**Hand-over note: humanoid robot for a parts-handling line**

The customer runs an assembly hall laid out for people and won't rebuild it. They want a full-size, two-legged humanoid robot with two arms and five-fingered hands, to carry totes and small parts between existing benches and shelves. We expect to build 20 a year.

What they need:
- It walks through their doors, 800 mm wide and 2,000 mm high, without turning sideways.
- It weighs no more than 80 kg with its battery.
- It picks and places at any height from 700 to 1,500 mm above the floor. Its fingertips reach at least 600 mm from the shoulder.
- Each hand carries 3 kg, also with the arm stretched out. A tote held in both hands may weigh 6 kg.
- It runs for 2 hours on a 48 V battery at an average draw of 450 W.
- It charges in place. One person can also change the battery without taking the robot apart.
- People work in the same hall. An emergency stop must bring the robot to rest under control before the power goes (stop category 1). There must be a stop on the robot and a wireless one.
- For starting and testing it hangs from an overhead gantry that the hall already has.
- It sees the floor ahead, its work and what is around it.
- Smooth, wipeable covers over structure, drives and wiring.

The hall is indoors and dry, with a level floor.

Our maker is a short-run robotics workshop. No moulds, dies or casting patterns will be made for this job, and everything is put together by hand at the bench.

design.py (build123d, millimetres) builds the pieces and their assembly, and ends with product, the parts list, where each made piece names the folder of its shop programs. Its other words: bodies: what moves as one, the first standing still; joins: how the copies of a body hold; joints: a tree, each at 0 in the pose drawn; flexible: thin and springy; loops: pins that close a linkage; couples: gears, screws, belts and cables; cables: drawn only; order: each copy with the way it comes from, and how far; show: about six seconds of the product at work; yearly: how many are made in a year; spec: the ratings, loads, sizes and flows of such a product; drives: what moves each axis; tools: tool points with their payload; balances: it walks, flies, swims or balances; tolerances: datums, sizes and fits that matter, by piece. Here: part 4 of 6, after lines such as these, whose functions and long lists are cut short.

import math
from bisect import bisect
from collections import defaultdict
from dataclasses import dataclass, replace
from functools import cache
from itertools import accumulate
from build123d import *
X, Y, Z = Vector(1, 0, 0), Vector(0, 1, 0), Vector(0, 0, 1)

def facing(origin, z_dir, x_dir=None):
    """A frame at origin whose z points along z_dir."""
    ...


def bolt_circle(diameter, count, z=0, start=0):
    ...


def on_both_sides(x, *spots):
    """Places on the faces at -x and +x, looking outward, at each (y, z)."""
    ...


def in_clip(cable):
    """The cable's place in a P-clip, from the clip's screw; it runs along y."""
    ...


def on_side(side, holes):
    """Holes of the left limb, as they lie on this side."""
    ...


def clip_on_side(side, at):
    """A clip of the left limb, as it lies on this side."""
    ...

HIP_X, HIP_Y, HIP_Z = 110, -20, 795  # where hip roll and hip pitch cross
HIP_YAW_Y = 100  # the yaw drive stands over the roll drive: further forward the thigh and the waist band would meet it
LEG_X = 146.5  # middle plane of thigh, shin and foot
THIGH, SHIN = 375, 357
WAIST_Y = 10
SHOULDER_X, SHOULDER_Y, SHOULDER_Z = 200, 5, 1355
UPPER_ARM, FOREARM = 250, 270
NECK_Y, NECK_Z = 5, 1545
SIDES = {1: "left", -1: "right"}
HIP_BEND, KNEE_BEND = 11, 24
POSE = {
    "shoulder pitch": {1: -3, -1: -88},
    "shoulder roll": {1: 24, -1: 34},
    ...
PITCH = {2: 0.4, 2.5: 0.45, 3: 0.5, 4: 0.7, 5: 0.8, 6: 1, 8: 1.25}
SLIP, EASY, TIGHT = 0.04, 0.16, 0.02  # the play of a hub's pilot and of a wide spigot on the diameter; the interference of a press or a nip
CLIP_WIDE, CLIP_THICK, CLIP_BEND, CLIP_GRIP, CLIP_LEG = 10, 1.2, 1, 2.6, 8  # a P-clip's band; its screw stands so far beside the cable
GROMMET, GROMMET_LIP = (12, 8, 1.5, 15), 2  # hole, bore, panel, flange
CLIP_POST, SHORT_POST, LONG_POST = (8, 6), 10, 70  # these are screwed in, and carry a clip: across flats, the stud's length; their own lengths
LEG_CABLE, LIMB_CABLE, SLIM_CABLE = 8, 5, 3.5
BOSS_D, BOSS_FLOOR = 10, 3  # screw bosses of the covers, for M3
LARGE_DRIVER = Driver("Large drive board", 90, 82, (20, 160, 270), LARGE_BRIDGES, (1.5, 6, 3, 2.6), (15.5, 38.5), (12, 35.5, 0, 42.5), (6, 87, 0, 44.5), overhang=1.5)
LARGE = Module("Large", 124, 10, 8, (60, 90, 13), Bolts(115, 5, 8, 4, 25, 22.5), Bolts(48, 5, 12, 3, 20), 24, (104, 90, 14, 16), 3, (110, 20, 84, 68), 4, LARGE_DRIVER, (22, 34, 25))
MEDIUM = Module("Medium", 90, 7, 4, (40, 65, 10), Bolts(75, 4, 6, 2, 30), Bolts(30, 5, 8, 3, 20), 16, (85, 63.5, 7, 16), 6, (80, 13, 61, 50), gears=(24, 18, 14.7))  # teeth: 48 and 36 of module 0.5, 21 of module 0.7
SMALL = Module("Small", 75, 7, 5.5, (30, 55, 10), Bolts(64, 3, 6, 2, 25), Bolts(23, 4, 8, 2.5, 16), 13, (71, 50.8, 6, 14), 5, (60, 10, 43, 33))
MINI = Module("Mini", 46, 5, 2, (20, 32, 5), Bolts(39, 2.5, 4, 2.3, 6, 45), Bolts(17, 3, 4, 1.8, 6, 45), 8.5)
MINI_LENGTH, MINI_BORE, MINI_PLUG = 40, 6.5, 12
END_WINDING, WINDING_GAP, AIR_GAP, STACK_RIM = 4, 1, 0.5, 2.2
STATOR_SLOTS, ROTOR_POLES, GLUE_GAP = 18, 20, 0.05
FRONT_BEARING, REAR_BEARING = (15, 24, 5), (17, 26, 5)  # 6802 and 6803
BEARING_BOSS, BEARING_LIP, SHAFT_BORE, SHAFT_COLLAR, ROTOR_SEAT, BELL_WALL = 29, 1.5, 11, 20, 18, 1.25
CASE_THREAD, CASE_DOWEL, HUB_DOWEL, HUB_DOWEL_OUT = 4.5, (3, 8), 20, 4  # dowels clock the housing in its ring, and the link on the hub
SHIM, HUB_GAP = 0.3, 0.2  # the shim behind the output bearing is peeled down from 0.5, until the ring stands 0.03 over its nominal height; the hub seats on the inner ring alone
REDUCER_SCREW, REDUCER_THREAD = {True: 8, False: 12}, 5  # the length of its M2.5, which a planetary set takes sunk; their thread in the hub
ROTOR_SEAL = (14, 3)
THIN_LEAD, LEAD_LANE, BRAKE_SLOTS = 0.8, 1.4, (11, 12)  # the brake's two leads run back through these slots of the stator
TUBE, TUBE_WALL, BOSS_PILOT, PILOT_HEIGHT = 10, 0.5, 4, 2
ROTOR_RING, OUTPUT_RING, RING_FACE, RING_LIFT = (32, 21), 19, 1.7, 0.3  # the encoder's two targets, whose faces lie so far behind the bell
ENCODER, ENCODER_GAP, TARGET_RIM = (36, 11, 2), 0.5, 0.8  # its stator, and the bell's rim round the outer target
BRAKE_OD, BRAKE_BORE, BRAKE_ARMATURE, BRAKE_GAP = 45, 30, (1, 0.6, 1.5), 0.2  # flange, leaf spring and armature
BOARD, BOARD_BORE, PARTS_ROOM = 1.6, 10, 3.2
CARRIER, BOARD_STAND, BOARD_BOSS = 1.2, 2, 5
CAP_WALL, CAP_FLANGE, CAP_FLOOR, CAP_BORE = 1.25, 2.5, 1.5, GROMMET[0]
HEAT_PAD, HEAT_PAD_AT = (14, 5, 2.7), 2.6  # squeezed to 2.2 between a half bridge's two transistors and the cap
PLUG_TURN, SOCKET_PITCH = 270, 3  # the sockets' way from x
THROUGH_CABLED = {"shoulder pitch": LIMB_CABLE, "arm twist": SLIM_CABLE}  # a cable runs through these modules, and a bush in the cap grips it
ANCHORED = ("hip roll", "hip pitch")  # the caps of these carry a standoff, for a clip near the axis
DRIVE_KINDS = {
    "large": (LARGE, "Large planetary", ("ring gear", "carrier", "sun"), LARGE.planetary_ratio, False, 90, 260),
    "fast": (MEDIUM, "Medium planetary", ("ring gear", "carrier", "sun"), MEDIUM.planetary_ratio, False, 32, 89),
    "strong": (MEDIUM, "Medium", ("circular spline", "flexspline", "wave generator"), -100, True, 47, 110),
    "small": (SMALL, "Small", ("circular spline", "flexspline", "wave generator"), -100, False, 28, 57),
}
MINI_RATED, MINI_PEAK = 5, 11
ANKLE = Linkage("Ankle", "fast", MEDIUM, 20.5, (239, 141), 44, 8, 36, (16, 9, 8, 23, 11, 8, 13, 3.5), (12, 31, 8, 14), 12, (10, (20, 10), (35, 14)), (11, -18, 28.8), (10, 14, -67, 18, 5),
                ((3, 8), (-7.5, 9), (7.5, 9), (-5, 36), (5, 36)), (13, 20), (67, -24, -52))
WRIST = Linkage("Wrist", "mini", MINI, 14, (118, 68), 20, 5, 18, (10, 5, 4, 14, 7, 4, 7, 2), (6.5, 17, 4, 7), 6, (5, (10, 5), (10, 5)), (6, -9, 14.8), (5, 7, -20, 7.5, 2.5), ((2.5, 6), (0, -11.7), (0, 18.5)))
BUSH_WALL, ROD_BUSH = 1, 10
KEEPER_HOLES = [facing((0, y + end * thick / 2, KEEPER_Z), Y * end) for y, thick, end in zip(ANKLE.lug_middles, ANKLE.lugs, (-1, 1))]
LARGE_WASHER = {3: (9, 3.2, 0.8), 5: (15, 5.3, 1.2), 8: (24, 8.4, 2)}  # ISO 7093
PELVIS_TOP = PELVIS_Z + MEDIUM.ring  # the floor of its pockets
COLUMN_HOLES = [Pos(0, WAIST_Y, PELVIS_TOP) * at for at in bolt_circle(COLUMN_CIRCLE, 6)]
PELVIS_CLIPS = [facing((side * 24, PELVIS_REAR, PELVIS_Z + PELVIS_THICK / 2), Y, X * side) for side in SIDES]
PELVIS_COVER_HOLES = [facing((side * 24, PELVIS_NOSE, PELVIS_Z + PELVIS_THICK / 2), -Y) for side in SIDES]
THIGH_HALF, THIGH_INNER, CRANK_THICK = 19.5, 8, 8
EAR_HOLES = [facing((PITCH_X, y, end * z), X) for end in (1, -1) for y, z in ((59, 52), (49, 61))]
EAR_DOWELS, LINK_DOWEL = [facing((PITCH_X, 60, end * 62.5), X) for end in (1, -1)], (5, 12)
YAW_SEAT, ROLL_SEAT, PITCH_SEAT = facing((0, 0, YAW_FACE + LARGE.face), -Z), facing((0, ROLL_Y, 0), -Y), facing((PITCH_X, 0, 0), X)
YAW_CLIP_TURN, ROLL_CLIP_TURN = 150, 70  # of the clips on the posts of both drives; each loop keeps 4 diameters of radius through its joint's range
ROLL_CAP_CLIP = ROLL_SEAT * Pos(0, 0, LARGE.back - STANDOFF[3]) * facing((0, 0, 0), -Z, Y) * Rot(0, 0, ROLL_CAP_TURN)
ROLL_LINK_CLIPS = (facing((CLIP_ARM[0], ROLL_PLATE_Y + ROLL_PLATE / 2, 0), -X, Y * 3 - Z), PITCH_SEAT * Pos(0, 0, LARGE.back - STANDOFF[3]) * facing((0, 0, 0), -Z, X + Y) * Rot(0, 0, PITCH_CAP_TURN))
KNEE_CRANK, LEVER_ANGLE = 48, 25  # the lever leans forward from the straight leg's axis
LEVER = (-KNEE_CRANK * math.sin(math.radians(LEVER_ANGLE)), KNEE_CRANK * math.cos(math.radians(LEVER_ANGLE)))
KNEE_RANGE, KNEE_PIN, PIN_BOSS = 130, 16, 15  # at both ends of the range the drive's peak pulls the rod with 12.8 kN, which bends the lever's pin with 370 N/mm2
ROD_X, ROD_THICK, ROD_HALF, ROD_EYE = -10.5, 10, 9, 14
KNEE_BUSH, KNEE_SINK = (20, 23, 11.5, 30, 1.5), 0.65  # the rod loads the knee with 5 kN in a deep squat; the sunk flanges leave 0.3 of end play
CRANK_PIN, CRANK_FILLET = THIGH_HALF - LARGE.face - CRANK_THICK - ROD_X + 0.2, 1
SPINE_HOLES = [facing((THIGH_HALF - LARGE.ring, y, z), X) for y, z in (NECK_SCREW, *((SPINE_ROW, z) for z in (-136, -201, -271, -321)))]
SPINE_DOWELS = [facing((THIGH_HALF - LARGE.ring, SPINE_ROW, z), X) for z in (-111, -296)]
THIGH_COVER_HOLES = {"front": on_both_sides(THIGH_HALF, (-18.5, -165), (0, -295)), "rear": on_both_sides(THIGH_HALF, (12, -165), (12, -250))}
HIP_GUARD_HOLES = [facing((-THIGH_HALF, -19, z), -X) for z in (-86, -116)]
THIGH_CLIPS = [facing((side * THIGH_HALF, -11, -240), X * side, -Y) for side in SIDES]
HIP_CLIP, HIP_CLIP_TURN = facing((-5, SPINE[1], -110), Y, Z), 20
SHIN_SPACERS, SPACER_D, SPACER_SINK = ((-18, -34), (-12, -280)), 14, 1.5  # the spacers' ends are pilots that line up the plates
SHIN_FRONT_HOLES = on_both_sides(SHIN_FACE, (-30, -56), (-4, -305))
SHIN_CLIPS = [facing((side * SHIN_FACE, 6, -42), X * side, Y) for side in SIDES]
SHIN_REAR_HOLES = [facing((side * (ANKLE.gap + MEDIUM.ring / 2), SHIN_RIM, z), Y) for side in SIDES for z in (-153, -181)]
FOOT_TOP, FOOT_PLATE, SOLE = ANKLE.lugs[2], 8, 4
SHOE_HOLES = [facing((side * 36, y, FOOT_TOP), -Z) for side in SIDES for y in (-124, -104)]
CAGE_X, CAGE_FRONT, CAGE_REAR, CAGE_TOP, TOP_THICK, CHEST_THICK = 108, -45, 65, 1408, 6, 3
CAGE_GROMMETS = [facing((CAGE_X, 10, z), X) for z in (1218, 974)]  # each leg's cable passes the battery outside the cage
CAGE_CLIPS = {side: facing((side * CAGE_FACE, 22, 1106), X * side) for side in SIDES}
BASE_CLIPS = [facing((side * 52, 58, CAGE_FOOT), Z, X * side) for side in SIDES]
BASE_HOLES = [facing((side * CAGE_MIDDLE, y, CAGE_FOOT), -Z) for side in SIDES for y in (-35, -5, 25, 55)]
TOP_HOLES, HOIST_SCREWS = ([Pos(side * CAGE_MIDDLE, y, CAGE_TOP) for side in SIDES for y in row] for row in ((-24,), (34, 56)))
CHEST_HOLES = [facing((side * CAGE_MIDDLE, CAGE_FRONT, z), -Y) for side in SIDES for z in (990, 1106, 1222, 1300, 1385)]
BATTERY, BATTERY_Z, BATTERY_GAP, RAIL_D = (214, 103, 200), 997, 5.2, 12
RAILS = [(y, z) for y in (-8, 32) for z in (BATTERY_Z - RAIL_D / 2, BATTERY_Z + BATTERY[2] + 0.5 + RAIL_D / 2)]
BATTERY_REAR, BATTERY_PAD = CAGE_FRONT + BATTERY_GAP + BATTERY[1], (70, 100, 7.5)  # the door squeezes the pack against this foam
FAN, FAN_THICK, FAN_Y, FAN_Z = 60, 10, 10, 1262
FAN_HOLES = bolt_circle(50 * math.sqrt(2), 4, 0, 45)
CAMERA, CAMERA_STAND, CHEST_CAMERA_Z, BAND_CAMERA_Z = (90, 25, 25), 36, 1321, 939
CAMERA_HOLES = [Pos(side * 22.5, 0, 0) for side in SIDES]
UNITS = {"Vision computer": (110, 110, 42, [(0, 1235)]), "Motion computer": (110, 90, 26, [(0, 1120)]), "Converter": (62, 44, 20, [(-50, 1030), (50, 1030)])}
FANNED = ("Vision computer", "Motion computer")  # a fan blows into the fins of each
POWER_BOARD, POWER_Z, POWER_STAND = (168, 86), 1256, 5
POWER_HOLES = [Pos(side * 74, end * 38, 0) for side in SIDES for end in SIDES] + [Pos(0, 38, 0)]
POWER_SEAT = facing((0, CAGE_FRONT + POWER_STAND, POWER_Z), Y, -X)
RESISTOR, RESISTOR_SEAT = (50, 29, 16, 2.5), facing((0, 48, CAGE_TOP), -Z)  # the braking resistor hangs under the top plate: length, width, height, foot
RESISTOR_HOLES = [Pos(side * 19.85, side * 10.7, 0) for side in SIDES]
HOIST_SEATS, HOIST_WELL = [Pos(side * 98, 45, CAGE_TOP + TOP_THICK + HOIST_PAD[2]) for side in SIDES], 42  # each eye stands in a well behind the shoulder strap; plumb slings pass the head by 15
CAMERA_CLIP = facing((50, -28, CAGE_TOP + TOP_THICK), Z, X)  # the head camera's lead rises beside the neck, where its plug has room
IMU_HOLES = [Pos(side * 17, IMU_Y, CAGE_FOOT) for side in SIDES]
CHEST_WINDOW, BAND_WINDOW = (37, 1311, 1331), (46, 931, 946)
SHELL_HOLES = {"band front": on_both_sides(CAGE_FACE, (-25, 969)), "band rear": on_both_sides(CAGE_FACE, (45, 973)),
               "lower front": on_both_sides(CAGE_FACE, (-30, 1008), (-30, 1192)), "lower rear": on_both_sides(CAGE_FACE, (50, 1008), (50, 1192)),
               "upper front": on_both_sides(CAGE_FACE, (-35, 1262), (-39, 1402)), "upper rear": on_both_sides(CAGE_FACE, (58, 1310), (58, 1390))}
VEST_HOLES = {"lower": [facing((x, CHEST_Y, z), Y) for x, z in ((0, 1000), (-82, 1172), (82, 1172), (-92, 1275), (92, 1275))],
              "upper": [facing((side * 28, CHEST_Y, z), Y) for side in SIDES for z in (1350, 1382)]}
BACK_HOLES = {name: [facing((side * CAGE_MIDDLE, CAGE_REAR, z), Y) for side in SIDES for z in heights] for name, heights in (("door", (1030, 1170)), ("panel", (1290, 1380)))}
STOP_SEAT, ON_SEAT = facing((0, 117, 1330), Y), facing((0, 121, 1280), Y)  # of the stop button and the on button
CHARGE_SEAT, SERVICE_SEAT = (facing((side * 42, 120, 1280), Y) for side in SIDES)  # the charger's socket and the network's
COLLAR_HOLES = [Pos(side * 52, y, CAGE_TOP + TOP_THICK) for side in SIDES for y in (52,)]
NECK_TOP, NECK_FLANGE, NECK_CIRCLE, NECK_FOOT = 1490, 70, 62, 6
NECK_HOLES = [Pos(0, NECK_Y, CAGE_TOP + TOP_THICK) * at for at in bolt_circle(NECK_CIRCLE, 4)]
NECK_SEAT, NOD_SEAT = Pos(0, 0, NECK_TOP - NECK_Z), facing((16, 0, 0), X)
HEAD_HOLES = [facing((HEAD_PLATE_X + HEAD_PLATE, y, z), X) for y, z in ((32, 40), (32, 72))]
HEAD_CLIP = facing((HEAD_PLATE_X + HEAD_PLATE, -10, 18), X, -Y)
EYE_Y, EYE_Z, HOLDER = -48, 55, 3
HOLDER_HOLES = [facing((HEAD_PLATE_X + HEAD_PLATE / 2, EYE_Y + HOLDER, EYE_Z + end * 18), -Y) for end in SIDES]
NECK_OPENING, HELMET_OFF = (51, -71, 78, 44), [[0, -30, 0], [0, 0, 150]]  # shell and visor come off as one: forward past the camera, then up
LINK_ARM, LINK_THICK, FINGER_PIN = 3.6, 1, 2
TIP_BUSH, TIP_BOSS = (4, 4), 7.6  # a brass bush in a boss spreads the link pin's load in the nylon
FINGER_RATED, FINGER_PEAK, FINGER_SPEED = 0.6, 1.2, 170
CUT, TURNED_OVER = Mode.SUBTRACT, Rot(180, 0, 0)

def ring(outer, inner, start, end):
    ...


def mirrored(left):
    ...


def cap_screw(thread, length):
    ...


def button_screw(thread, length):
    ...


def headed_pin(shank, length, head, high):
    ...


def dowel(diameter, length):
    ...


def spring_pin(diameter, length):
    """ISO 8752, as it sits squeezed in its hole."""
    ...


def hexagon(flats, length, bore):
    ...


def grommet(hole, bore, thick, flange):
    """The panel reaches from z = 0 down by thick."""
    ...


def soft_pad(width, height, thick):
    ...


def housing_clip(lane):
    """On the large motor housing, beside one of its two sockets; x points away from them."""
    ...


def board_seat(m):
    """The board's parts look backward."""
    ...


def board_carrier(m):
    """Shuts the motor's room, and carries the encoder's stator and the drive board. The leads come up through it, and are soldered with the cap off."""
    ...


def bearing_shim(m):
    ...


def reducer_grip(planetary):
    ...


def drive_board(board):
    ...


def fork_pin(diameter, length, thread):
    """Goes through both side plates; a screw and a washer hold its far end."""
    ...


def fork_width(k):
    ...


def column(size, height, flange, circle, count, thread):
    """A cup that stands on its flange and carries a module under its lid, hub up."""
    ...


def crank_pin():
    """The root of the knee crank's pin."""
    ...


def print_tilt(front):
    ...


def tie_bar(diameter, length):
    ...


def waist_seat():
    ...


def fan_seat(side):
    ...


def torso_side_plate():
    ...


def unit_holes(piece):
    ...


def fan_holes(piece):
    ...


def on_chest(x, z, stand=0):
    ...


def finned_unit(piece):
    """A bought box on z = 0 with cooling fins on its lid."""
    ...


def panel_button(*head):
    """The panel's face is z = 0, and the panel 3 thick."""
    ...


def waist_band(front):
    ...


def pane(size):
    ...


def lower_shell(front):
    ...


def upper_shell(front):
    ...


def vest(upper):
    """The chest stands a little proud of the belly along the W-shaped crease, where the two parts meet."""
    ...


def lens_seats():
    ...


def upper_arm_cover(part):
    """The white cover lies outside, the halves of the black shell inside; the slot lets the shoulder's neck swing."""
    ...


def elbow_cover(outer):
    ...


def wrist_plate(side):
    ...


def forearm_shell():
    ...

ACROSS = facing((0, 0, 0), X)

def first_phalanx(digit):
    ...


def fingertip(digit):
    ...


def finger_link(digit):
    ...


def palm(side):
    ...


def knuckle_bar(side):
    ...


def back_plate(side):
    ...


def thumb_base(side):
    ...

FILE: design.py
def make_tapping_screw_2_9x9_5():
    return headed_pin(2.9, 9.5, 5.5, 2.4)


def make_torso_side_plate_left():
    return torso_side_plate()


def make_torso_side_plate_right():
    return mirrored(torso_side_plate())


def make_battery_rail():
    return tie_bar(RAIL_D, 2 * CAGE_X)


def make_neck_column():
    return column(MINI, NECK_TOP - CAGE_TOP - TOP_THICK, NECK_FLANGE, NECK_CIRCLE, 4, 3)


def make_vision_computer():
    return finned_unit("Vision computer")


def make_motion_computer():
    return finned_unit("Motion computer")


def make_converter():
    return finned_unit("Converter")


def make_camera_spacer():
    return ring(7, 3.2, 0, CAMERA_STAND)


def make_board_standoff():
    return ring(6, 3.2, 0, POWER_STAND)


def make_nut_m3():
    return hexagon(5.5, 2.4, 3)


def make_battery_pad():
    return soft_pad(*BATTERY_PAD)


def make_emergency_stop_button():
    return panel_button((20, 0), (20, 5), (13, 5), (13, 13), (30, 13), (30, 27, 4), (0, 27))


def make_on_button():
    return panel_button((18, 0), (18, 2, 0.8), (0, 2))


def make_button_nut():
    return ring(20, 16, -7, -3)


def make_waist_band_front():
    return waist_band(front=True)


def make_torso_shell_lower_front():
    return lower_shell(front=True)


def make_torso_shell_upper_front():
    return upper_shell(front=True)


def make_waist_band_rear():
    return waist_band(front=False)


def make_torso_shell_lower_rear():
    return lower_shell(front=False)


def make_torso_shell_upper_rear():
    return upper_shell(front=False)


def make_vest_chest():
    return vest(upper=True)


def make_vest_belly():
    return vest(upper=False)


def make_chest_window():
    return pane(CHEST_WINDOW)


def make_band_window():
    return pane(BAND_WINDOW)


def make_wrist_plate_upper_drive():
    return wrist_plate(1)


def make_wrist_plate_lower_drive():
    return wrist_plate(-1)


def make_shoulder_cover_left():
    return upper_arm_cover("cover")


def make_shoulder_cover_right():
    return mirrored(upper_arm_cover("cover"))


def make_upper_arm_shell_front_left():
    return upper_arm_cover("front")


def make_upper_arm_shell_front_right():
    return mirrored(upper_arm_cover("front"))


def make_upper_arm_shell_rear_left():
    return upper_arm_cover("rear")


def make_upper_arm_shell_rear_right():
    return mirrored(upper_arm_cover("rear"))


def make_elbow_cover_outer():
    return elbow_cover(outer=True)


def make_elbow_cover_inner():
    return elbow_cover(outer=False)


def make_forearm_shell_a():
    return forearm_shell()


def make_forearm_shell_b():
    return mirrored(forearm_shell())


def make_palm_left():
    return palm(1)


def make_knuckle_bar_left():
    return knuckle_bar(1)


def make_back_plate_left():
    return back_plate(1)


def make_thumb_base_left():
    return thumb_base(1)


def make_palm_right():
    return palm(-1)


def make_knuckle_bar_right():
    return knuckle_bar(-1)


def make_back_plate_right():
    return back_plate(-1)


def make_thumb_base_right():
    return thumb_base(-1)


def make_finger_phalanx():
    return first_phalanx("Finger")


def make_finger_tip():
    return fingertip("Finger")


def make_finger_link():
    return finger_link("Finger")


def make_thumb_phalanx():
    return first_phalanx("Thumb")


def make_thumb_tip():
    return fingertip("Thumb")


def make_thumb_link():
    return finger_link("Thumb")


def make_spring_pin_2x14():
    return spring_pin(2, 14)


def make_spring_pin_3x24():
    return spring_pin(3, 24)


def make_link_pin():
    return headed_pin(FINGER_PIN, 5, 3.5, 0.9)


def make_cap_screw_m3x8_thread_lock():
    return cap_screw(3, 8)


def make_cap_screw_m2_5x6_thread_lock():
    return cap_screw(2.5, 6)


def make_cap_screw_m4x30_thread_lock():
    return cap_screw(4, 30)


def make_cap_screw_m5x20_thread_lock():
    return cap_screw(5, 20)


def make_cap_screw_m5x25_thread_lock():
    return cap_screw(5, 25)


def make_cap_screw_m6x16_thread_lock():
    return cap_screw(6, 16)


def make_cap_screw_m5x12_thread_lock():
    return cap_screw(5, 12)


def make_dowel_pin_10x20():
    return dowel(10, 20)


def make_dowel_pin_10x35():
    return dowel(10, 35)


def make_button_screw_m5x10_thread_lock():
    return button_screw(5, 10)


def make_button_screw_m8x16_thread_lock():
    return button_screw(8, 16)


def make_button_screw_m4x8_thread_lock():
    return button_screw(4, 8)


def make_cap_screw_m4x12_thread_lock():
    return cap_screw(4, 12)


def make_cap_screw_m3x16_thread_lock():
    return cap_screw(3, 16)


def make_cap_screw_m3x45_thread_lock():
    return cap_screw(3, 45)


def make_cap_screw_m3x14_thread_lock():
    return cap_screw(3, 14)


def make_cap_screw_m4x10_thread_lock():
    return cap_screw(4, 10)


def make_cap_screw_m3x10_thread_lock():
    return cap_screw(3, 10)


def make_cap_screw_m3x6_thread_lock():
    return cap_screw(3, 6)


def make_cap_screw_m3x25_thread_lock():
    return cap_screw(3, 25)


def make_cap_screw_m5x8_thread_lock():
    return cap_screw(5, 8)


def make_button_screw_m3x8_thread_lock():
    return button_screw(3, 8)


def make_cap_screw_m4x20_thread_lock():
    return cap_screw(4, 20)


def make_cap_screw_m4x16_thread_lock():
    return cap_screw(4, 16)


def make_dowel_pin_5x10():
    return dowel(5, 10)


def make_button_screw_m3x6_thread_lock():
    return button_screw(3, 6)


def make_encoder_stator():
    return ring(*ENCODER[:2], 0, ENCODER[2])


def make_rotor_seal():
    return ring(ROTOR_SEAL[0], TUBE, 0, ROTOR_SEAL[1])


def make_large_bearing_shim():
    return bearing_shim(LARGE)


def make_large_board_carrier():
    return board_carrier(LARGE)


def make_medium_bearing_shim():
    return bearing_shim(MEDIUM)


def make_medium_board_carrier():
    return board_carrier(MEDIUM)


def make_small_bearing_shim():
    return bearing_shim(SMALL)


def make_small_board_carrier():
    return board_carrier(SMALL)


def make_large_drive_board():
    return drive_board(LARGE_DRIVER)


def make_blind_grommet():
    return grommet(GROMMET[0], 0, *GROMMET[2:])


def make_board_screw_m2x5():
    return headed_pin(2, 5, 4, 1.6)


def make_cap_screw_m2_5x20():
    return cap_screw(2.5, 20)


def make_cap_screw_m2_5x12():
    return cap_screw(2.5, 12)


def make_cap_screw_m2_5x8():
    return cap_screw(2.5, 8)


def make_dowel_pin_5x20():
    return dowel(5, 20)


def make_dowel_pin_5x12():
    return dowel(5, 12)


def make_dowel_pin_4x20():
    return dowel(4, 20)


def make_dowel_pin_4x12():
    return dowel(4, 12)


def make_dowel_pin_3x8():
    return dowel(3, 8)


def make_dowel_pin_2_5x6():
    return dowel(*WRIST.dowels[0])


def make_bush_16x18x10():
    return ring(KNEE_PIN + 2 * BUSH_WALL, KNEE_PIN, 0, ROD_BUSH)


def make_knee_pin():
    return fork_pin(KNEE_PIN, fork_width(ANKLE), 8)


def make_tip_bush():
    return ring(TIP_BUSH[0], FINGER_PIN, 0, TIP_BUSH[1])


def make_service_socket():
    return panel_button((18, 0), (18, 2, 0.8), (0, 2))


def make_charge_socket():
    return panel_button((18, 0), (18, 2, 0.8), (0, 2))


# ================================================================ Putting it together

places, bodies, sockets, hollow_shafts, caps = defaultdict(list), defaultdict(list, pelvis=[]), {}, {}, {}
joints, drives, couples, loops, joins, order, cables, tools = [], [], [], [], [], [], [], []


def point(frame, at=(0, 0, 0)):
    return [round(v, 4) for v in (frame * Pos(*at)).position]


def way(frame, direction):
    return [round(v, 6) for v in ((frame * Pos(*direction)).position - frame.position).normalized()]


def put(piece, body, place):
    """Adds a copy of the piece to a body, and gives its name."""
    places[piece].append(place)
    bodies[body].append(f"{piece}-{len(places[piece])}")
    return bodies[body][-1]


def step(steps, copies, frame=None, direction=Z, travel=60):
    """A step of the order: the copies come in from that direction of the frame."""
    steps.append({"put": [copies] if isinstance(copies, str) else copies} | ({"from": way(frame, direction), "travel": travel} if frame else {}))


def group(steps, name, inner):
    steps.append({"group": name, "steps": inner})
    return "@" + name


def screw_in(steps, screw, body, frame, holes, grip, travel=45):
    """Screws in the holes, their heads grip above each hole's origin; one step for each direction."""
    by_way, screw = defaultdict(list), screw if screw.startswith("Tapping") else f"{screw}, thread lock"
    for hole in holes:
        by_way[tuple(round(v, 4) + 0 for v in way(frame * hole, Z))].append((put(screw, body, frame * hole * Pos(0, 0, grip)), frame * hole))
    for lot in by_way.values():
        step(steps, [name for name, _ in lot], lot[0][1], Z, travel)


def fit_clips(steps, cable, body, frame, holes):
    for at in holes:
        step(steps, put(f"Cable clip {cable}", body, frame * at * Pos(in_clip(cable).position.X, 0, 0)), frame * at, Z, 12)
    screw_in(steps, "Button screw M4x8", body, frame, holes, CLIP_GRIP, 12)


def fit_dowels(steps, size, body, frame, holes, *holders):
    """Presses a dowel halfway into each hole."""
    pins = [put(f"Dowel pin {size[0]}x{size[1]}", body, frame * at * Pos(0, 0, -size[1] / 2)) for at in holes]
    step(steps, pins, frame * holes[0], Z, size[1])
    joins.extend([pin, holder, "press"] for pin in pins for holder in holders)


def hinge(name, on, moves, frame, axis=Z, reach=None, posed=0):
    """A hinge through the frame's origin. reach is counted from upright standing, and posed is where it stands."""
    joints.append({"name": name, "type": "hinge", "on": on, "moves": moves, "at": point(frame), "axis": way(frame, axis)}
                  | ({"range": [reach[0] - posed, reach[1] - posed]} if reach else {}))


def leg_frames(side):
    """Thigh, shin and foot as they stand."""
    thigh = Pos(side * LEG_X, HIP_Y, HIP_Z) * Rot(-HIP_BEND, 0, 0)
    shin = thigh * Pos(0, 0, -THIGH) * Rot(KNEE_BEND, 0, 0)
    return thigh, shin, shin * Pos(0, 0, -SHIN) * Rot(HIP_BEND - KNEE_BEND, 0, 0)


def arm_frames(side):
    """Shoulder, upper arm, elbow, forearm, lower forearm and hand as they stand. The last two lie on the wrist, y toward the back of the hand."""
    shoulder = Pos(side * SHOULDER_X, SHOULDER_Y, SHOULDER_Z) * Rot(POSE["shoulder pitch"][side], 0, 0)
    upper = shoulder * Rot(0, -side * POSE["shoulder roll"][side], 0)
    elbow = upper * Pos(0, 0, -UPPER_ARM) * Rot(0, 0, -side * POSE["arm twist"][side])
    forearm = elbow * Rot(-POSE["elbow"][side], 0, 0)
    lower = forearm * Pos(0, 0, -FOREARM) * Rot(0, 0, -side * (90 + POSE["forearm twist"][side]))
    return shoulder, upper, elbow, forearm, lower, lower * Rot(-POSE["wrist pitch"][side], 0, 0)


FLOOR, HEAD = Location(), Pos(0, NECK_Y, NECK_Z)

def threads(holes, thread, depth, male=False):
    return [{"male": male, "d": thread, "pitch": PITCH[thread], "from": point(at), "to": point(at, (0, 0, -depth))} for at in holes]


def ball_bearing(name, outer_body, inner_body, place):
    return [put(f"{name} outer ring", outer_body, place), put(f"{name} inner ring", inner_body, place)]


def lead(body, frame, diameter, *stops):
    """A lead in the xz plane of the frame, through stops (x, z, its way in x and z)."""
    cables.append({"d": diameter, "finish": "black rubber", "through": [[body, point(frame, (x, 0, z)), way(frame, (out, 0, up))] for x, z, out, up in stops]})


def wire_module(m, body, frame, braked):
    """The motor's three leads, the thermistor's two and the brake's two, to the drive board."""
    coils, slot, wire = m.motor[2] / 2 + 1.3, m.motor[2] / 2 + 0.6, m.board.lead[3]
    for at in m.board.lead_holes:
        hole = (Rot(0, 180, 0) * at).position
        start = (coils, m.rear + WINDING_GAP + wire / 2, -1, -0.15) if coils > hole.length + 2 * wire else (hole.length, m.rear + WINDING_GAP, 0, -1)
        lead(body, frame * Rot(0, 0, math.degrees(math.atan2(hole.Y, hole.X))), wire, start, (hole.length, m.board_front, 0, -1))
    x, y = m.board.pads
    for lane in (LEAD_LANE, -LEAD_LANE):
        lead(body, frame * Pos(0, y + lane, 0), THIN_LEAD, (x, m.rear + WINDING_GAP, 0, -1), (x, m.board_front, 0, -1))
    for k, lane in zip(BRAKE_SLOTS * braked, (LEAD_LANE, -LEAD_LANE)):
        lead(body, frame * Rot(0, 0, 360 * k / STATOR_SLOTS), THIN_LEAD, (BRAKE_OD / 2, m.wall_rear - 1, 1, 0), (slot - 4, m.wall_rear - 1, 1, 0), (slot, m.stack_front, 0, -1), (slot, m.stack_rear - 1, 0, -1))
        cables[-1]["through"] += [[body, point(frame, (-x, y + lane, z)), way(frame, -Z)] for z in (m.cap_seat, m.board_front)]


def fit_sleeve(steps, piece, body, mouth, holder):
    """Bonds a sleeve, bush or standoff at the mouth of a bore."""
    sleeve = put(piece, body, mouth)
    step(steps, sleeve, mouth, Z, 8)
    joins.append([sleeve, holder, "glue"])


def build_module(steps, kind, name, frame, on, moves, turn, clock):
    """Builds a joint module aside, as a shut unit that is run in on the bench. Gives its group, and the fixed and the moving part of its motor."""
    m, reducer, (fixed, slow, fast), ratio, braked, _, _ = DRIVE_KINDS[kind]
    spins, out, planetary = f"{name} rotor", frame * Rot(0, 0, turn), slow == "carrier"
    inner, rotor_steps, hub_steps, gear_steps, carrier_steps, cap_steps = ([] for _ in range(6))
    housing, stack, coils = (put(f"{m.name} {part}", on, frame) for part in ("motor housing", "motor stator", "motor windings"))
    front = ball_bearing("Rotor front bearing", on, spins, frame * Pos(0, 0, m.reducer_rear - BEARING_LIP - FRONT_BEARING[2]))
    rear = ball_bearing("Rotor rear bearing", on, spins, frame * Pos(0, 0, m.boss_end))
    shaft, bell, rotor = (put(f"{m.name} {part}", spins, frame) for part in ("rotor shaft", "rotor bell", "motor rotor"))
    seal, targets = put("Rotor seal", spins, frame * Pos(0, 0, m.web_rear)), Pos(0, 0, m.web_rear - RING_FACE)
    rotor_ring, output_ring = put("Rotor encoder ring", spins, frame * targets), put("Output encoder ring", moves, out * targets)
    gear, sun, carrier = put(f"{reducer} {fixed}", on, frame), put(f"{reducer} {fast}", spins, frame), put(f"{reducer} {slow}", moves, out)
    nose, shim = put(f"{m.name} gear housing", on, frame), put(f"{m.name} bearing shim", on, frame * Pos(0, 0, m.bearing_rear - SHIM + TIGHT))
    rollers = ball_bearing(f"{m.name} output bearing", on, moves, frame * Pos(0, 0, m.bearing_rear))
    hub, tube = put(f"{m.name} output hub", moves, out), put(f"{m.name} cable tube", moves, out)
    board_place = frame * board_seat(m)
    lid, encoder = put(f"{m.name} board carrier", on, frame), put("Encoder stator", on, frame * targets * Pos(0, 0, -ENCODER_GAP - ENCODER[2]))
    cap, board = put(f"{m.name} rear cap", on, frame), put(m.board.piece, on, board_place)
    step(inner, housing)
    step(inner, [stack, coils], frame, -Z, 45)
    step(rotor_steps, bell)
    step(rotor_steps, shaft, frame, Z, 35)
    for copies in (rear, front):
        step(rotor_steps, copies, frame, Z, 35)
    step(rotor_steps, rotor, frame, Z, 60)
    step(rotor_steps, [seal, rotor_ring], frame, -Z, 10)
    if braked:
        coil, plate = put("Brake coil", on, frame), put("Brake disc", spins, frame)
        for copy in (put("Brake shim", on, frame), coil):
            step(inner, copy, frame, -Z, 40)
        step(rotor_steps, plate, frame, Z, 45)
        joins.extend([[coil, housing, "glue"], [plate, bell, "glue"]])
    step(inner, group(inner, spins, rotor_steps), frame, -Z, 60)
    step(hub_steps, hub)  # all that is pressed is pressed on the bench, before the reducer's output comes
    fit_dowels(hub_steps, (m.output.thread, HUB_DOWEL), moves, out, m.output.at(m.face + HUB_DOWEL_OUT - HUB_DOWEL / 2)[:1], hub)
    step(hub_steps, rollers, frame, -Z, 25)
    step(gear_steps, nose)
    fit_dowels(gear_steps, CASE_DOWEL, on, frame, bolt_circle(m.mount.circle, 1, 0, 90 - clock), nose)
    step(gear_steps, shim, frame, Z, 35)
    step(gear_steps, group(gear_steps, f"{name} hub", hub_steps), frame, Z, 35)
    step(gear_steps, carrier, frame, -Z, 35)
    screw_in(gear_steps, f"Cap screw M2.5x{REDUCER_SCREW[planetary]}", moves, out, [at * TURNED_OVER for at in m.reducer_screws(m.bearing_rear + BOSS_PILOT)], reducer_grip(planetary), 30)
    for copies in (sun, gear):
        step(inner, copies, frame, Z, 35)
    step(inner, group(inner, f"{name} gear unit", gear_steps), frame, Z, 35)
    screw_in(inner, f"Cap screw M2.5x{m.case_screw}", on, frame, m.case_holes, m.case_grip, m.case_screw + 8)
    step(inner, tube, frame, Z, 75)
    step(inner, output_ring, frame, -Z, 15)
    step(carrier_steps, lid)
    step(carrier_steps, encoder, frame, Z, 10)
    step(inner, group(inner, f"{name} board carrier", carrier_steps), frame, -Z, 15)
    step(inner, board, frame, -Z, 15)
    screw_in(inner, "Board screw M2x5", on, board_place, m.board.holes, BOARD, 15)
    step(cap_steps, cap)
    caps[name] = cap
    joint, back = name.partition(" ")[2], frame * Pos(0, 0, m.back) * TURNED_OVER
    if joint in THROUGH_CABLED:
        fit_sleeve(inner, "Hub cable sleeve", moves, out * Pos(0, 0, m.face + PILOT_HEIGHT), hub)
        fit_sleeve(cap_steps, f"Cable bush {CAP_BORE}x{THROUGH_CABLED[joint]}", on, back, cap)
    elif joint in ANCHORED:
        fit_sleeve(cap_steps, "Bonded standoff", on, back, cap)
    elif m is not LARGE:
        step(cap_steps, put("Blind grommet", on, back), frame, -Z, 10)
    pads = [put("Thermal pad", on, board_place * Pos(x, y, BOARD + PARTS_ROOM) * Rot(0, 0, spin) * Pos(HEAT_PAD_AT, 0, -HEAT_PAD[2])) for x, y, spin in m.board.bridges]
    step(cap_steps, pads, frame, Z, 15)
    step(inner, group(inner, f"{name} cap", cap_steps), frame, -Z, 15)
    screw_in(inner, "Cap screw M2.5x8", on, frame, [hole * TURNED_OVER for hole in m.cap_holes], CARRIER + CAP_FLANGE, 20)
    joins.extend([a, b, "glue"] for a, b in ((stack, housing), (rotor, bell), (rotor_ring, bell), (tube, hub), (output_ring, tube), (front[0], housing), (rear[0], housing),
                                             (rollers[0], nose), (sun, shaft), (encoder, lid), *((heat_pad, cap) for heat_pad in pads)))
    joins.extend([pressed, shaft, "press"] for pressed in (front[1], rear[1], bell, seal))
    joins.append([rollers[1], hub, "press"])
    wire_module(m, on, frame, braked)
    hinge(spins, on, spins, frame * Pos(0, 0, m.reducer_rear - BEARING_LIP - FRONT_BEARING[2] / 2))
    couples.append({"follows": spins, "drive": name, "ratio": ratio, "between": [sun, carrier], "unit": True})
    return group(steps, f"{name} module", inner), [stack, rotor]

def fit_module(steps, kind, name, frame, on, moves, plug, reach=None, posed=0, sense=1, travel=90):
    """Screws a module behind its ring, in the holes that turn its plugs nearest to the way plug, and adds its hinge.
    sense is -1 where the joint counts against the module's axis. Gives the motor's two parts."""
    size = MINI if kind == "mini" else DRIVE_KINDS[kind][0]
    clock = max(range(0, 360, 360 // size.mount.count), key=lambda turn: Vector(way(frame * Rot(0, 0, turn + PLUG_TURN), X)).dot(Vector(plug)))
    clocked = frame * Rot(0, 0, clock)
    sockets[name] = on, clocked, size
    hollow_shafts[name] = on, frame, size
    if kind == "mini":
        motor = [put("Mini actuator case", on, clocked), put("Mini actuator output", moves, clocked * Rot(0, 0, sense * posed))]
        step(steps, motor, frame, -Z, travel)
        if name.endswith(("twist", "yaw")):  # a cable runs through these
            fit_sleeve(steps, "Cable bush 8.5x3.5", on, frame * Pos(0, 0, -MINI_LENGTH) * TURNED_OVER, motor[0])
    else:
        module, motor = build_module(steps, kind, name, clocked, on, moves, sense * posed - clock, clock)
        couples[-1]["ratio"] *= sense
        step(steps, module, frame, -Z, travel)
    screw_in(steps, size.mount.screw, on, frame, size.mount.at(), size.mount.grip, size.mount.length + 8)
    hinge(name, on, moves, frame, Z * sense, reach, posed)
    return motor


def rate(joint, kind, motor, speed, gain=1.0, **more):
    braked, rated, peak = DRIVE_KINDS[kind][4:] if kind != "mini" else (False, MINI_RATED, MINI_PEAK)
    drives.append({"joint": joint, "by": motor, "rated": round(rated * gain, 1), "peak": round(peak * gain, 1), "speed": speed, "brake": braked, **more})


def driven_joint(steps, kind, name, frame, on, moves, plug, reach, speed, posed=0, sense=1, travel=90):
    """A module that turns its link directly. Gives the frame of its hub."""
    rate(name, kind, fit_module(steps, kind, name, frame, on, moves, plug, reach, posed, sense, travel), speed)
    return frame * Rot(0, 0, sense * posed)


def bolt_on(steps, copies, size, body, hub, travel=30, longer=0):
    """Sets a link on a module's hub and screws it down."""
    bolts = replace(size.output, grip=size.output.grip + longer, length=size.output.length + longer)
    step(steps, copies, hub, Z, travel)
    screw_in(steps, bolts.screw, body, hub, size.hub_screws(size.face), bolts.grip, bolts.length + 8)


def fit_cover(steps, piece, body, frame, holes, direction, travel=90, place=Location(), driver=90):
    cover = put(piece, body, frame * place)
    step(steps, cover, frame, direction, travel)
    screw_in(steps, "Cap screw M3x8", body, frame, holes, BOSS_FLOOR, driver)
    return cover


def root(miss, low, high):
    """Where miss changes its sign between low and high."""
    for _ in range(60):
        middle = (low + high) / 2
        low, high = (middle, high) if (miss(middle) > 0) == (miss(low) > 0) else (low, middle)
    return low


def fit_washer(steps, body, end, thread):
    """Screws a washer to the end of a pin."""
    step(steps, put(f"Large washer M{thread}", body, end), end, Z, 10)
    screw_in(steps, f"Button screw M{thread}x{2 * thread}", body, end, [Location()], LARGE_WASHER[thread][2], 2 * thread + 5)


def fit_pin(steps, piece, body, frame, k, thread, side=1):
    half = fork_width(k) / 2
    head, tail = frame * facing((side * half, 0, 0), X * side), frame * facing((-side * half, 0, 0), X * -side)
    step(steps, put(piece, body, head), head, Z, 2 * half + 10)
    fit_washer(steps, body, tail, thread)


def fit_lugs(steps, k, body, frame, plate, screw, grip):
    """Gives toe lug and heel post."""
    fit_dowels(steps, k.dowels[0], body, frame, k.lug_dowels, plate)
    lugs = [put(f"{k.name} {lug}", body, frame) for lug in ("toe lug", "heel post")]
    step(steps, lugs, frame, Z, 20)
    screw_in(steps, screw, body, frame, k.lug_holes, grip, 20)
    return lugs


def build_linkage(steps, k, name, frame, on, end, end_group, lugs, bend, pitch, roll, speed, plug):
    """Adds the drives to the side plates at frame, then the cross with the foot or hand, and the rods. bend lifts the heel."""
    posed, cross, inner = frame * Rot(bend, 0, 0), f"{name} cross", []
    cranks, motors = [], []
    for side, at, length, level in zip(SIDES, k.drive_frames, k.heights, ("upper", "lower")):
        heel = (Rot(bend, 0, 0) * Pos(side * k.ball_x, k.heel, 0)).position
        tip = lambda angle: (Pos(side * k.ball_x, 0, length) * Rot(angle, 0, 0) * Pos(0, k.crank, 0)).position
        angle = root(lambda a: (tip(a) - heel).length - length, -80, 80)
        body = f"{name} {level} crank"
        motors.append(fit_module(steps, k.kind, body, frame * at, on, body, way(frame, plug), None, angle, side))
        cranks.append((side, level, body, frame * at * Rot(0, 0, side * angle), tip(angle), heel, length))
    for _, _, body, hub, *_ in cranks:
        bolt_on(steps, put(f"{k.name} crank", body, hub), k.size, body, hub)
    block = put(f"{k.name} cross", cross, posed)
    step(inner, block)
    if k is ANKLE:
        for direction, reach, piece in ((X, k.gap - 0.2, "pitch"), (-X, k.gap - 0.2, "pitch"), (Y, k.cross[2], "roll"), (-Y, -k.cross[1], "roll")):
            bush = put(f"Ankle {piece} bush", cross, posed * facing(direction * (reach - BUSH_WALL), direction))
            step(inner, bush, posed, direction, 20)
            joins.append([bush, block, "press"])
    step(end_group, group(end_group, cross, inner), posed, Z, 30)
    for direction, reach, lug, (length, pressed) in zip((-Y, Y), (-k.cross[1], k.cross[2]), lugs, k.stub[1:]):
        stub = put(f"Dowel pin {k.stub[0]}x{length}", end, posed * facing(direction * (reach + 0.2 + pressed - length), direction))
        step(end_group, stub, posed, direction, length + 20)
        joins.append([stub, lug, "press"])
    if k is ANKLE:
        for at in KEEPER_HOLES:
            fit_washer(end_group, end, posed * at, k.lugs[4])
    step(steps, group(steps, end, end_group), frame, -Z, 60)
    fit_pin(steps, f"{k.name} pin", on, frame, k, 5 if k is ANKLE else 3)
    hinge(f"{name} pitch", on, cross, frame, X, pitch, bend)
    hinge(f"{name} roll", cross, end, posed, Y, roll)
    for side, level, body, hub, top, heel, length in cranks:
        link, inner = f"{name} {level} rod", []
        upper, lower = frame * facing(top, X * side, heel - top), frame * facing(heel, X * side, top - heel)
        step(inner, put(f"{k.name} {level} rod", link, upper))
        for socket, carrier in ((upper, body), (lower, end)):
            step(inner, put(f"Lock nut M{k.shank[2]}", link, socket * facing((k.shank[1], 0, 0), X)), socket, -X, 22)
            step(inner, [put(f"{k.name} ball socket", link, socket), put(f"{k.name} ball stud", carrier, socket * Pos(0, 0, -k.ball[4]))], socket, -X, 20)
        step(steps, group(steps, link, inner), frame, X * side, 20)
        joints.append({"name": link, "type": "ball", "on": body, "moves": link, "at": point(upper), "axis": way(upper, X)})
        loops.append({"between": [link, end], "type": "ball", "at": point(lower), "axis": way(lower, Z)})
    gain = 2 * k.heel / k.crank  # both motors work on each axis, though a drive can name only one; roll has the longer lever, and is rated as pitch
    rate(f"{name} pitch", k.kind, motors[0], speed, gain, **{"with": f"{name} roll"})
    rate(f"{name} roll", k.kind, motors[1], round(speed * k.heel / k.ball_x), gain, **{"with": f"{name} pitch"})
    return posed


def build_shin(side, leg):
    _, shin, foot = leg_frames(side)
    body, steps, foot_steps = f"{leg} shin", [], []
    step(steps, put("Shin plate upper drive", body, shin))
    step(steps, [put("Shin spacer", body, shin * facing((-ANKLE.gap - SPACER_SINK, y, z), X)) for y, z in SHIN_SPACERS], shin, -X, 20)
    step(steps, put("Shin plate lower drive", body, shin), shin, -X, 20)
    screw_in(steps, "Cap screw M5x12", body, shin, on_both_sides(ANKLE.gap + SPACER_SINK, *SHIN_SPACERS), 1.8, 20)
    plate = put("Foot plate", f"{leg} foot", foot)
    step(foot_steps, plate)
    lugs = fit_lugs(foot_steps, ANKLE, f"{leg} foot", foot, plate, "Cap screw M5x12", 2.8)
    step(foot_steps, put("Shoe", f"{leg} foot", foot), foot, Z, 90)
    screw_in(foot_steps, "Tapping screw 2.9x9.5", f"{leg} foot", foot, SHOE_HOLES, 3, 20)
    rubber = put("Sole", f"{leg} foot", foot * Pos(0, 0, FOOT_TOP - FOOT_PLATE - SOLE))
    step(foot_steps, rubber, foot, -Z, 10)
    joins.append([rubber, plate, "glue"])
    build_linkage(steps, ANKLE, f"{leg} ankle", shin * Pos(0, 0, -SHIN), body, f"{leg} foot", foot_steps, lugs, HIP_BEND - KNEE_BEND, (-58, 42), (-20, 20), 460, Z * 0.6 - Y)
    return steps


def hip_posts(side):
    """Body and place of the clips' posts on the yaw and the roll drive."""
    leg = SIDES[side]
    return [(body, sockets[f"{leg} hip {joint}"][1] * housing_clip(side)) for body, joint in (("pelvis", "yaw"), (f"{leg} hip yaw link", "roll"))]


def hip_clips(side):
    """Body and place of each clip on the leg's cable, from the yaw drive's socket on to the knee drive's."""
    leg = SIDES[side]
    yaw, roll = (Pos(side * HIP_X, y, HIP_Z) for y in (HIP_YAW_Y, HIP_Y))
    on_yaw, on_roll = (at * Pos(0, 0, SHORT_POST) for _, at in hip_posts(side))
    return [("pelvis", on_yaw * Rot(0, 0, side * YAW_CLIP_TURN)), (f"{leg} hip yaw link", yaw * clip_on_side(side, ROLL_CAP_CLIP)), (f"{leg} hip yaw link", on_roll * Rot(0, 0, side * ROLL_CLIP_TURN)),
            *((f"{leg} hip roll link", roll * clip_on_side(side, at)) for at in ROLL_LINK_CLIPS), (f"{leg} thigh", leg_frames(side)[0] * Pos((side - 1) * HIP_CLIP.position.X, 0, 0) * HIP_CLIP * Rot(0, 0, side * HIP_CLIP_TURN))]


def build_leg(side):
    leg, (thigh, shin, _) = SIDES[side], leg_frames(side)
    yaw_link, roll_link, upper, lower, arm, link = (f"{leg} {part}" for part in ("hip yaw link", "hip roll link", "thigh", "shin", "knee crank", "knee rod"))
    yaw = Pos(side * HIP_X, HIP_YAW_Y, HIP_Z)
    roll = Pos(side * HIP_X, HIP_Y, HIP_Z) * Rot(0, 90 - side * 90, 0)
    across = thigh * Rot(0, 0, 90 - side * 90)  # x outward
    hub = driven_joint(order, "large", f"{leg} hip yaw", yaw * YAW_SEAT, "pelvis", yaw_link, (-side, 1, 0), (-40, 40), 460)
    bolt_on(order, put("Hip yaw bracket", yaw_link, yaw), LARGE, yaw_link, hub)
    hub = driven_joint(order, "large", f"{leg} hip roll", yaw * ROLL_SEAT * Rot(0, 0, 90 - side * 90), yaw_link, roll_link, (-side, 0, -0.2), (-20, 40), 460, sense=side)
    *on_drives, (_, arm_clip), (_, cap_clip), (_, spine_clip) = hip_clips(side)
    steps, plate = [], put("Hip roll plate", roll_link, roll)
    step(steps, plate)
    fit_clips(steps, LEG_CABLE, roll_link, FLOOR, [arm_clip])
    bolt_on(order, group(order, f"{leg} roll plate", steps), LARGE, roll_link, hub)
    fit_dowels(order, LINK_DOWEL, roll_link, roll, EAR_DOWELS, plate)
    steps = []
    step(steps, put("Hip pitch ring", roll_link, roll))
    hub = driven_joint(steps, "large", f"{leg} hip pitch", roll * PITCH_SEAT, roll_link, upper, Z, (-110, 30), 570, -HIP_BEND, side)
    fit_clips(steps, LEG_CABLE, roll_link, FLOOR, [cap_clip])
    step(order, group(order, f"{leg} hip pitch drive", steps), roll, X, 100)
    screw_in(order, "Cap screw M6x16", roll_link, roll, EAR_HOLES, 3.5, 25)
    for body, at in hip_posts(side):
        step(order, put("Clip post short", body, at), at, Z, 12)
    for body, at in on_drives:
        fit_clips(order, LEG_CABLE, body, FLOOR, [at])

    plates = {}
    for end, name in ((-1, "inner"), (1, "outer")):
        seat = across * facing((end * (THIGH_HALF - KNEE_SINK), 0, -THIGH), X * end)
        plate, bush, plates[name] = put(f"Thigh {name} plate {leg}", upper, thigh), put("Knee bush", upper, seat), []
        step(plates[name], plate)
        step(plates[name], bush, seat, Z, 20)
        joins.append([bush, plate, "press"])
        if end == -1:
            fit_dowels(plates[name], LINK_DOWEL, upper, thigh, on_side(side, SPINE_DOWELS), plate)
    bolt_on(order, group(order, f"{leg} inner thigh", plates["inner"]), LARGE, upper, hub)
    steps, seat, lever = plates["outer"], thigh * facing((side * THIGH_HALF, 0, 0), X * -side), KNEE_BEND + LEVER_ANGLE + 90
    rate(f"{leg} knee", "large", fit_module(steps, "large", arm, seat, upper, arm, way(thigh, -Z), None, lever, -side), 690)
    hub = seat * Rot(0, 0, -side * lever)
    bolt_on(steps, put("Knee crank", arm, hub), LARGE, arm, hub)
    top = thigh * Rot(KNEE_BEND, 0, 0) * Pos(side * ROD_X, *LEVER) * Rot(-KNEE_BEND, 0, 0) * facing((0, 0, 0), X * side, -Z)
    inner, bar = [], put("Knee rod", link, top)
    bushes = [put("Bush 16x18x10", link, top * Pos(along, 0, 0)) for along in (0, THIGH)]
    step(inner, bar)
    step(inner, bushes, top, Z, 20)
    step(steps, group(steps, link, inner), hub, Z, 20)
    fit_washer(steps, arm, hub * crank_pin() * Pos(0, 0, CRANK_PIN), 8)
    joins.extend([bush, bar, "press"] for bush in bushes)
    step(order, group(order, f"{leg} outer thigh", steps), across, X, 50)
    screw_in(order, "Cap screw M5x12", upper, thigh, on_side(side, SPINE_HOLES), 4, 20)
    step(order, group(order, lower, build_shin(side, leg)), shin, -Z, 110)
    fit_pin(order, "Knee shaft", lower, shin, ANKLE, 8, side)
    step(order, [put(f"Lever spacer {name}", lower, shin * facing((end * side * ANKLE.gap, *LEVER), X * -end * side)) for end, name in ((-1, "short"), (1, "long"))], thigh, -Y, 40)
    fit_pin(order, "Knee pin", lower, shin * Pos(0, *LEVER), ANKLE, 8, side)
    hinge(f"{leg} knee", upper, lower, shin, X, (0, KNEE_RANGE), KNEE_BEND)
    hinge(link, arm, link, top * Pos(0, 0, ROD_THICK / 2))
    loops.append({"between": [link, lower], "at": point(top, (THIGH, 0, ROD_THICK / 2)), "axis": way(top, Z)})

    fit_clips(order, LEG_CABLE, upper, FLOOR, [spine_clip])
    fit_clips(order, LIMB_CABLE, upper, thigh, THIGH_CLIPS)
    fit_clips(order, LIMB_CABLE, lower, shin, SHIN_CLIPS)
    fit_cover(order, f"Hip guard {leg}", upper, thigh, on_side(side, HIP_GUARD_HOLES), -Y, 80)
    for half, direction in (("front", -Y), ("rear", Y)):
        fit_cover(order, f"Shin cover {half}", lower, shin, SHIN_FRONT_HOLES if half == "front" else SHIN_REAR_HOLES, direction + Z * (half == "front"))
    for half, direction in (("front", -Y), ("rear", Y)):
        fit_cover(order, f"Thigh cover {half} {leg}", upper, thigh, THIGH_COVER_HOLES[half], direction, 100, print_tilt(half == "front").inverse())


step(order, put("Pelvis plate", "pelvis", FLOOR))
fit_clips(order, LEG_CABLE, "pelvis", FLOOR, PELVIS_CLIPS)
for side in SIDES:
    build_leg(side)

def build_torso():
    steps = []
    step(steps, put("Waist column", "pelvis", Pos(0, WAIST_Y, PELVIS_TOP)))
    hub = driven_joint(steps, "strong", "waist", waist_seat(), "pelvis", "torso", Y, (-60, 60), 230)
    step(order, group(order, "waist drive", steps), FLOOR, Z, 40)
    screw_in(order, "Cap screw M5x12", "pelvis", FLOOR, COLUMN_HOLES, 5, 75)
    fit_cover(order, "Pelvis cover", "pelvis", FLOOR, PELVIS_COVER_HOLES, -Y, 60)
    steps = []
    step(steps, put("Torso base plate", "torso", FLOOR))
    fit_clips(steps, LEG_CABLE, "torso", FLOOR, BASE_CLIPS)
    step(steps, put("Torso side plate left", "torso", FLOOR), FLOOR, Z, 20)
    step(steps, [put("Battery rail", "torso", facing((-CAGE_X, y, z), X)) for y, z in RAILS], FLOOR, -X, 20)
    step(steps, put("Torso side plate right", "torso", FLOOR), FLOOR, -X, 20)
    screw_in(steps, "Cap screw M4x12", "torso", FLOOR, BASE_HOLES, 3.5, 20)
    screw_in(steps, "Cap screw M5x12", "torso", FLOOR, on_both_sides(CAGE_X, *RAILS), 1.8, 20)
    bolt_on(order, group(order, "torso cage", steps), MEDIUM, "torso", hub)
    step(order, put("Inertial unit", "torso", FLOOR), FLOOR, Y, 60)
    screw_in(order, "Cap screw M3x8", "torso", FLOOR, IMU_HOLES, 3, 25)
    for side in SIDES:
        step(order, [put("Cable grommet", "torso", at * TURNED_OVER) for at in on_side(side, CAGE_GROMMETS)], FLOOR, X * -side, 10)
        fit_clips(order, LEG_CABLE, "torso", FLOOR, [CAGE_CLIPS[side]])
        step(order, put("Cooling fan", "torso", fan_seat(side)), FLOOR, Y, 100)
        screw_in(order, "Cap screw M3x16", "torso", fan_seat(side), FAN_HOLES, FAN_THICK, 20)


def fit_electronics():
    steps = []
    plate, foam = put("Chest plate", "torso", FLOOR), put("Battery pad", "torso", facing((0, CAGE_FRONT, BATTERY_Z + BATTERY[2] / 2 + 10), Y))
    step(steps, plate)
    step(steps, foam, FLOOR, Y, 10)
    joins.append([foam, plate, "glue"])
    for piece, unit in UNITS.items():
        for x, z in unit[3]:
            step(steps, put(piece, "torso", on_chest(x, z)), FLOOR, -Y, 20)
            screw_in(steps, "Cap screw M3x8", "torso", on_chest(x, z), unit_holes(piece), CHEST_THICK, 15)
            if piece in FANNED:
                step(steps, put("Cooling fan", "torso", on_chest(x, z, unit[2])), FLOOR, -Y, 20)
                screw_in(steps, "Cap screw M3x16", "torso", on_chest(x, z), fan_holes(piece), FAN_THICK, 20)
    for z in (CHEST_CAMERA_Z, BAND_CAMERA_Z):
        step(steps, [put("Camera spacer", "torso", on_chest(0, z) * at) for at in CAMERA_HOLES], FLOOR, -Y, 20)
        step(steps, put("Depth camera", "torso", on_chest(0, z, CAMERA_STAND)), FLOOR, -Y, 20)
        screw_in(steps, "Cap screw M3x45", "torso", on_chest(0, z), [at * Rot(180, 0, 0) for at in CAMERA_HOLES], CHEST_THICK, 50)
    step(steps, [put("Board standoff", "torso", POWER_SEAT * at * Pos(0, 0, -POWER_STAND)) for at in POWER_HOLES], FLOOR, Y, 20)
    step(steps, put("Power board", "torso", POWER_SEAT), FLOOR, Y, 20)
    step(steps, [put("Nut M3", "torso", POWER_SEAT * at * Pos(0, 0, BOARD)) for at in POWER_HOLES], FLOOR, Y, 20)
    screw_in(steps, "Cap screw M3x14", "torso", POWER_SEAT, [at * Pos(0, 0, -POWER_STAND) * Rot(180, 0, 0) for at in POWER_HOLES], CHEST_THICK, 20)
    step(order, group(order, "electronics", steps), FLOOR, -Y, 60)
    screw_in(order, "Cap screw M3x8", "torso", FLOOR, CHEST_HOLES, CHEST_THICK, 15)


def build_head():
    steps = []
    step(steps, put("Torso top plate", "torso", FLOOR))
    step(steps, put("Braking resistor", "torso", RESISTOR_SEAT), FLOOR, -Z, 20)
    screw_in(steps, "Cap screw M3x8", "torso", RESISTOR_SEAT, RESISTOR_HOLES, RESISTOR[3], 20)
    fit_clips(steps, SLIM_CABLE, "torso", FLOOR, [CAMERA_CLIP])
    step(order, group(order, "top plate", steps), FLOOR, Z, 30)
    screw_in(order, "Cap screw M4x10", "torso", FLOOR, TOP_HOLES, 1.8, 20)
    screw_in(order, "Cap screw M4x16", "torso", FLOOR, HOIST_SCREWS, 7.5, 25)
    steps = []
    step(steps, put("Neck column", "torso", Pos(0, NECK_Y, CAGE_TOP + TOP_THICK)))
    hub = driven_joint(steps, "mini", "neck yaw", HEAD * NECK_SEAT, "torso", "neck", Y, (-60, 60), 170)
    step(order, group(order, "neck drive", steps), FLOOR, Z, 30)
    screw_in(order, "Cap screw M3x10", "torso", FLOOR, NECK_HOLES, 5, 90)
    steps, sleeve = [], put("Collar", "torso", FLOOR)
    step(steps, sleeve)
    lenses = [put("Collar camera", "torso", at) for at in lens_seats()]
    step(steps, lenses, FLOOR, -Y, 20)
    joins.extend([lens, sleeve, "glue"] for lens in lenses)
    step(order, group(order, "collar", steps), FLOOR, Z, 120)
    screw_in(order, "Cap screw M3x8", "torso", FLOOR, COLLAR_HOLES, BOSS_FLOOR, 50)
    steps, bracket = [], put("Neck bracket", "neck", HEAD)
    bolt_on(order, bracket, MINI, "neck", hub, 40)
    fit_sleeve(order, "Cable bush 8.5x3.5", "neck", hub * Pos(0, 0, MINI.face + NECK_FOOT), bracket)
    hub = driven_joint(order, "mini", "neck pitch", HEAD * NOD_SEAT, "neck", "head", Y - Z, (-30, 30), 170)
    step(steps, put("Camera holder", "head", HEAD))
    step(steps, put("Depth camera", "head", HEAD * facing((0, EYE_Y, EYE_Z), -Y)), HEAD, -Y, 20)
    screw_in(steps, "Cap screw M3x8", "head", HEAD * facing((0, EYE_Y, EYE_Z), Y), CAMERA_HOLES, 3, 12)
    bolt_on(order, put("Head plate", "head", HEAD), MINI, "head", hub)
    fit_clips(order, SLIM_CABLE, "head", HEAD, [HEAD_CLIP])
    step(order, group(order, "head camera", steps), HEAD, -Y, 70)
    screw_in(order, "Cap screw M3x8", "head", HEAD, HOLDER_HOLES, HOLDER, 15)
    steps, shell, glass = [], put("Head shell", "head", HEAD), put("Visor", "head", HEAD)
    step(steps, shell)
    step(steps, glass, HEAD, -Y, 120)
    joins.append([glass, shell, "glue"])
    order.append({"put": [group(order, "helmet", steps)], "path": HELMET_OFF})
    screw_in(order, "Cap screw M3x8", "head", HEAD, HEAD_HOLES, BOSS_FLOOR, 90)


def fit_glazed(piece, glass):
    steps, frame, light = [], put(piece, "torso", FLOOR), put(glass, "torso", FLOOR)
    step(steps, frame)
    step(steps, light, FLOOR, -Y, 15)
    joins.append([light, frame, "glue"])
    step(order, group(order, piece, steps), FLOOR, -Y, 150)


def cover_torso():
    fit_glazed("Waist band front", "Band window")
    screw_in(order, "Cap screw M3x8", "torso", FLOOR, SHELL_HOLES["band front"], BOSS_FLOOR, 70)
    for part in ("lower", "upper"):
        fit_cover(order, f"Torso shell {part} front", "torso", FLOOR, SHELL_HOLES[f"{part} front"], -Y, 150)
    fit_glazed("Vest belly", "Chest window")
    step(order, put("Vest chest", "torso", FLOOR), FLOOR, -Y, 150)
    screw_in(order, "Tapping screw 2.9x9.5", "torso", FLOOR, VEST_HOLES["lower"] + VEST_HOLES["upper"], CHEST_THICK, 20)
    fit_cover(order, "Waist band rear", "torso", FLOOR, SHELL_HOLES["band rear"], Y, 150)
    for part in ("lower", "upper"):
        fit_cover(order, f"Torso shell {part} rear", "torso", FLOOR, SHELL_HOLES[f"{part} rear"], Y, 150)
    steps = []
    step(steps, put("Back panel", "torso", FLOOR))
    for button, seat in (("Emergency stop button", STOP_SEAT), ("On button", ON_SEAT), ("Charge socket", CHARGE_SEAT), ("Service socket", SERVICE_SEAT)):
        step(steps, put(button, "torso", seat), FLOOR, Y, 45)
        step(steps, put("Button nut", "torso", seat), FLOOR, -Y, 35)
    step(order, group(order, "back panel", steps), FLOOR, Y, 130)
    screw_in(order, "Cap screw M3x8", "torso", FLOOR, BACK_HOLES["panel"], BOSS_FLOOR, 70)
    step(order, [put("Lifting eye", "torso", at) for at in HOIST_SEATS], FLOOR, Z, 60)
    step(order, put("Battery", "torso", FLOOR), FLOOR, Y, 200)
    fit_cover(order, "Battery door", "torso", FLOOR, BACK_HOLES["door"], Y)


def finger_drive(name, frame, on, moves, reach, bent):
    """Gives the drive's two parts."""
    unit = [put("Finger drive case", on, frame), put("Finger drive output", moves, frame * Rot(-bent, 0, 0))]
    hinge(name, on, moves, frame, -X, reach, bent)
    drives.append({"joint": name, "by": unit, "rated": FINGER_RATED, "peak": FINGER_PEAK, "speed": FINGER_SPEED, "brake": True})
    return unit


def cross_pin(steps, body, frame, held_by):
    pin = put("Spring pin 2x14", body, frame * ACROSS * Pos(0, 0, -7))
    step(steps, pin, frame, X, 20)
    joins.append([pin, held_by, "press"])
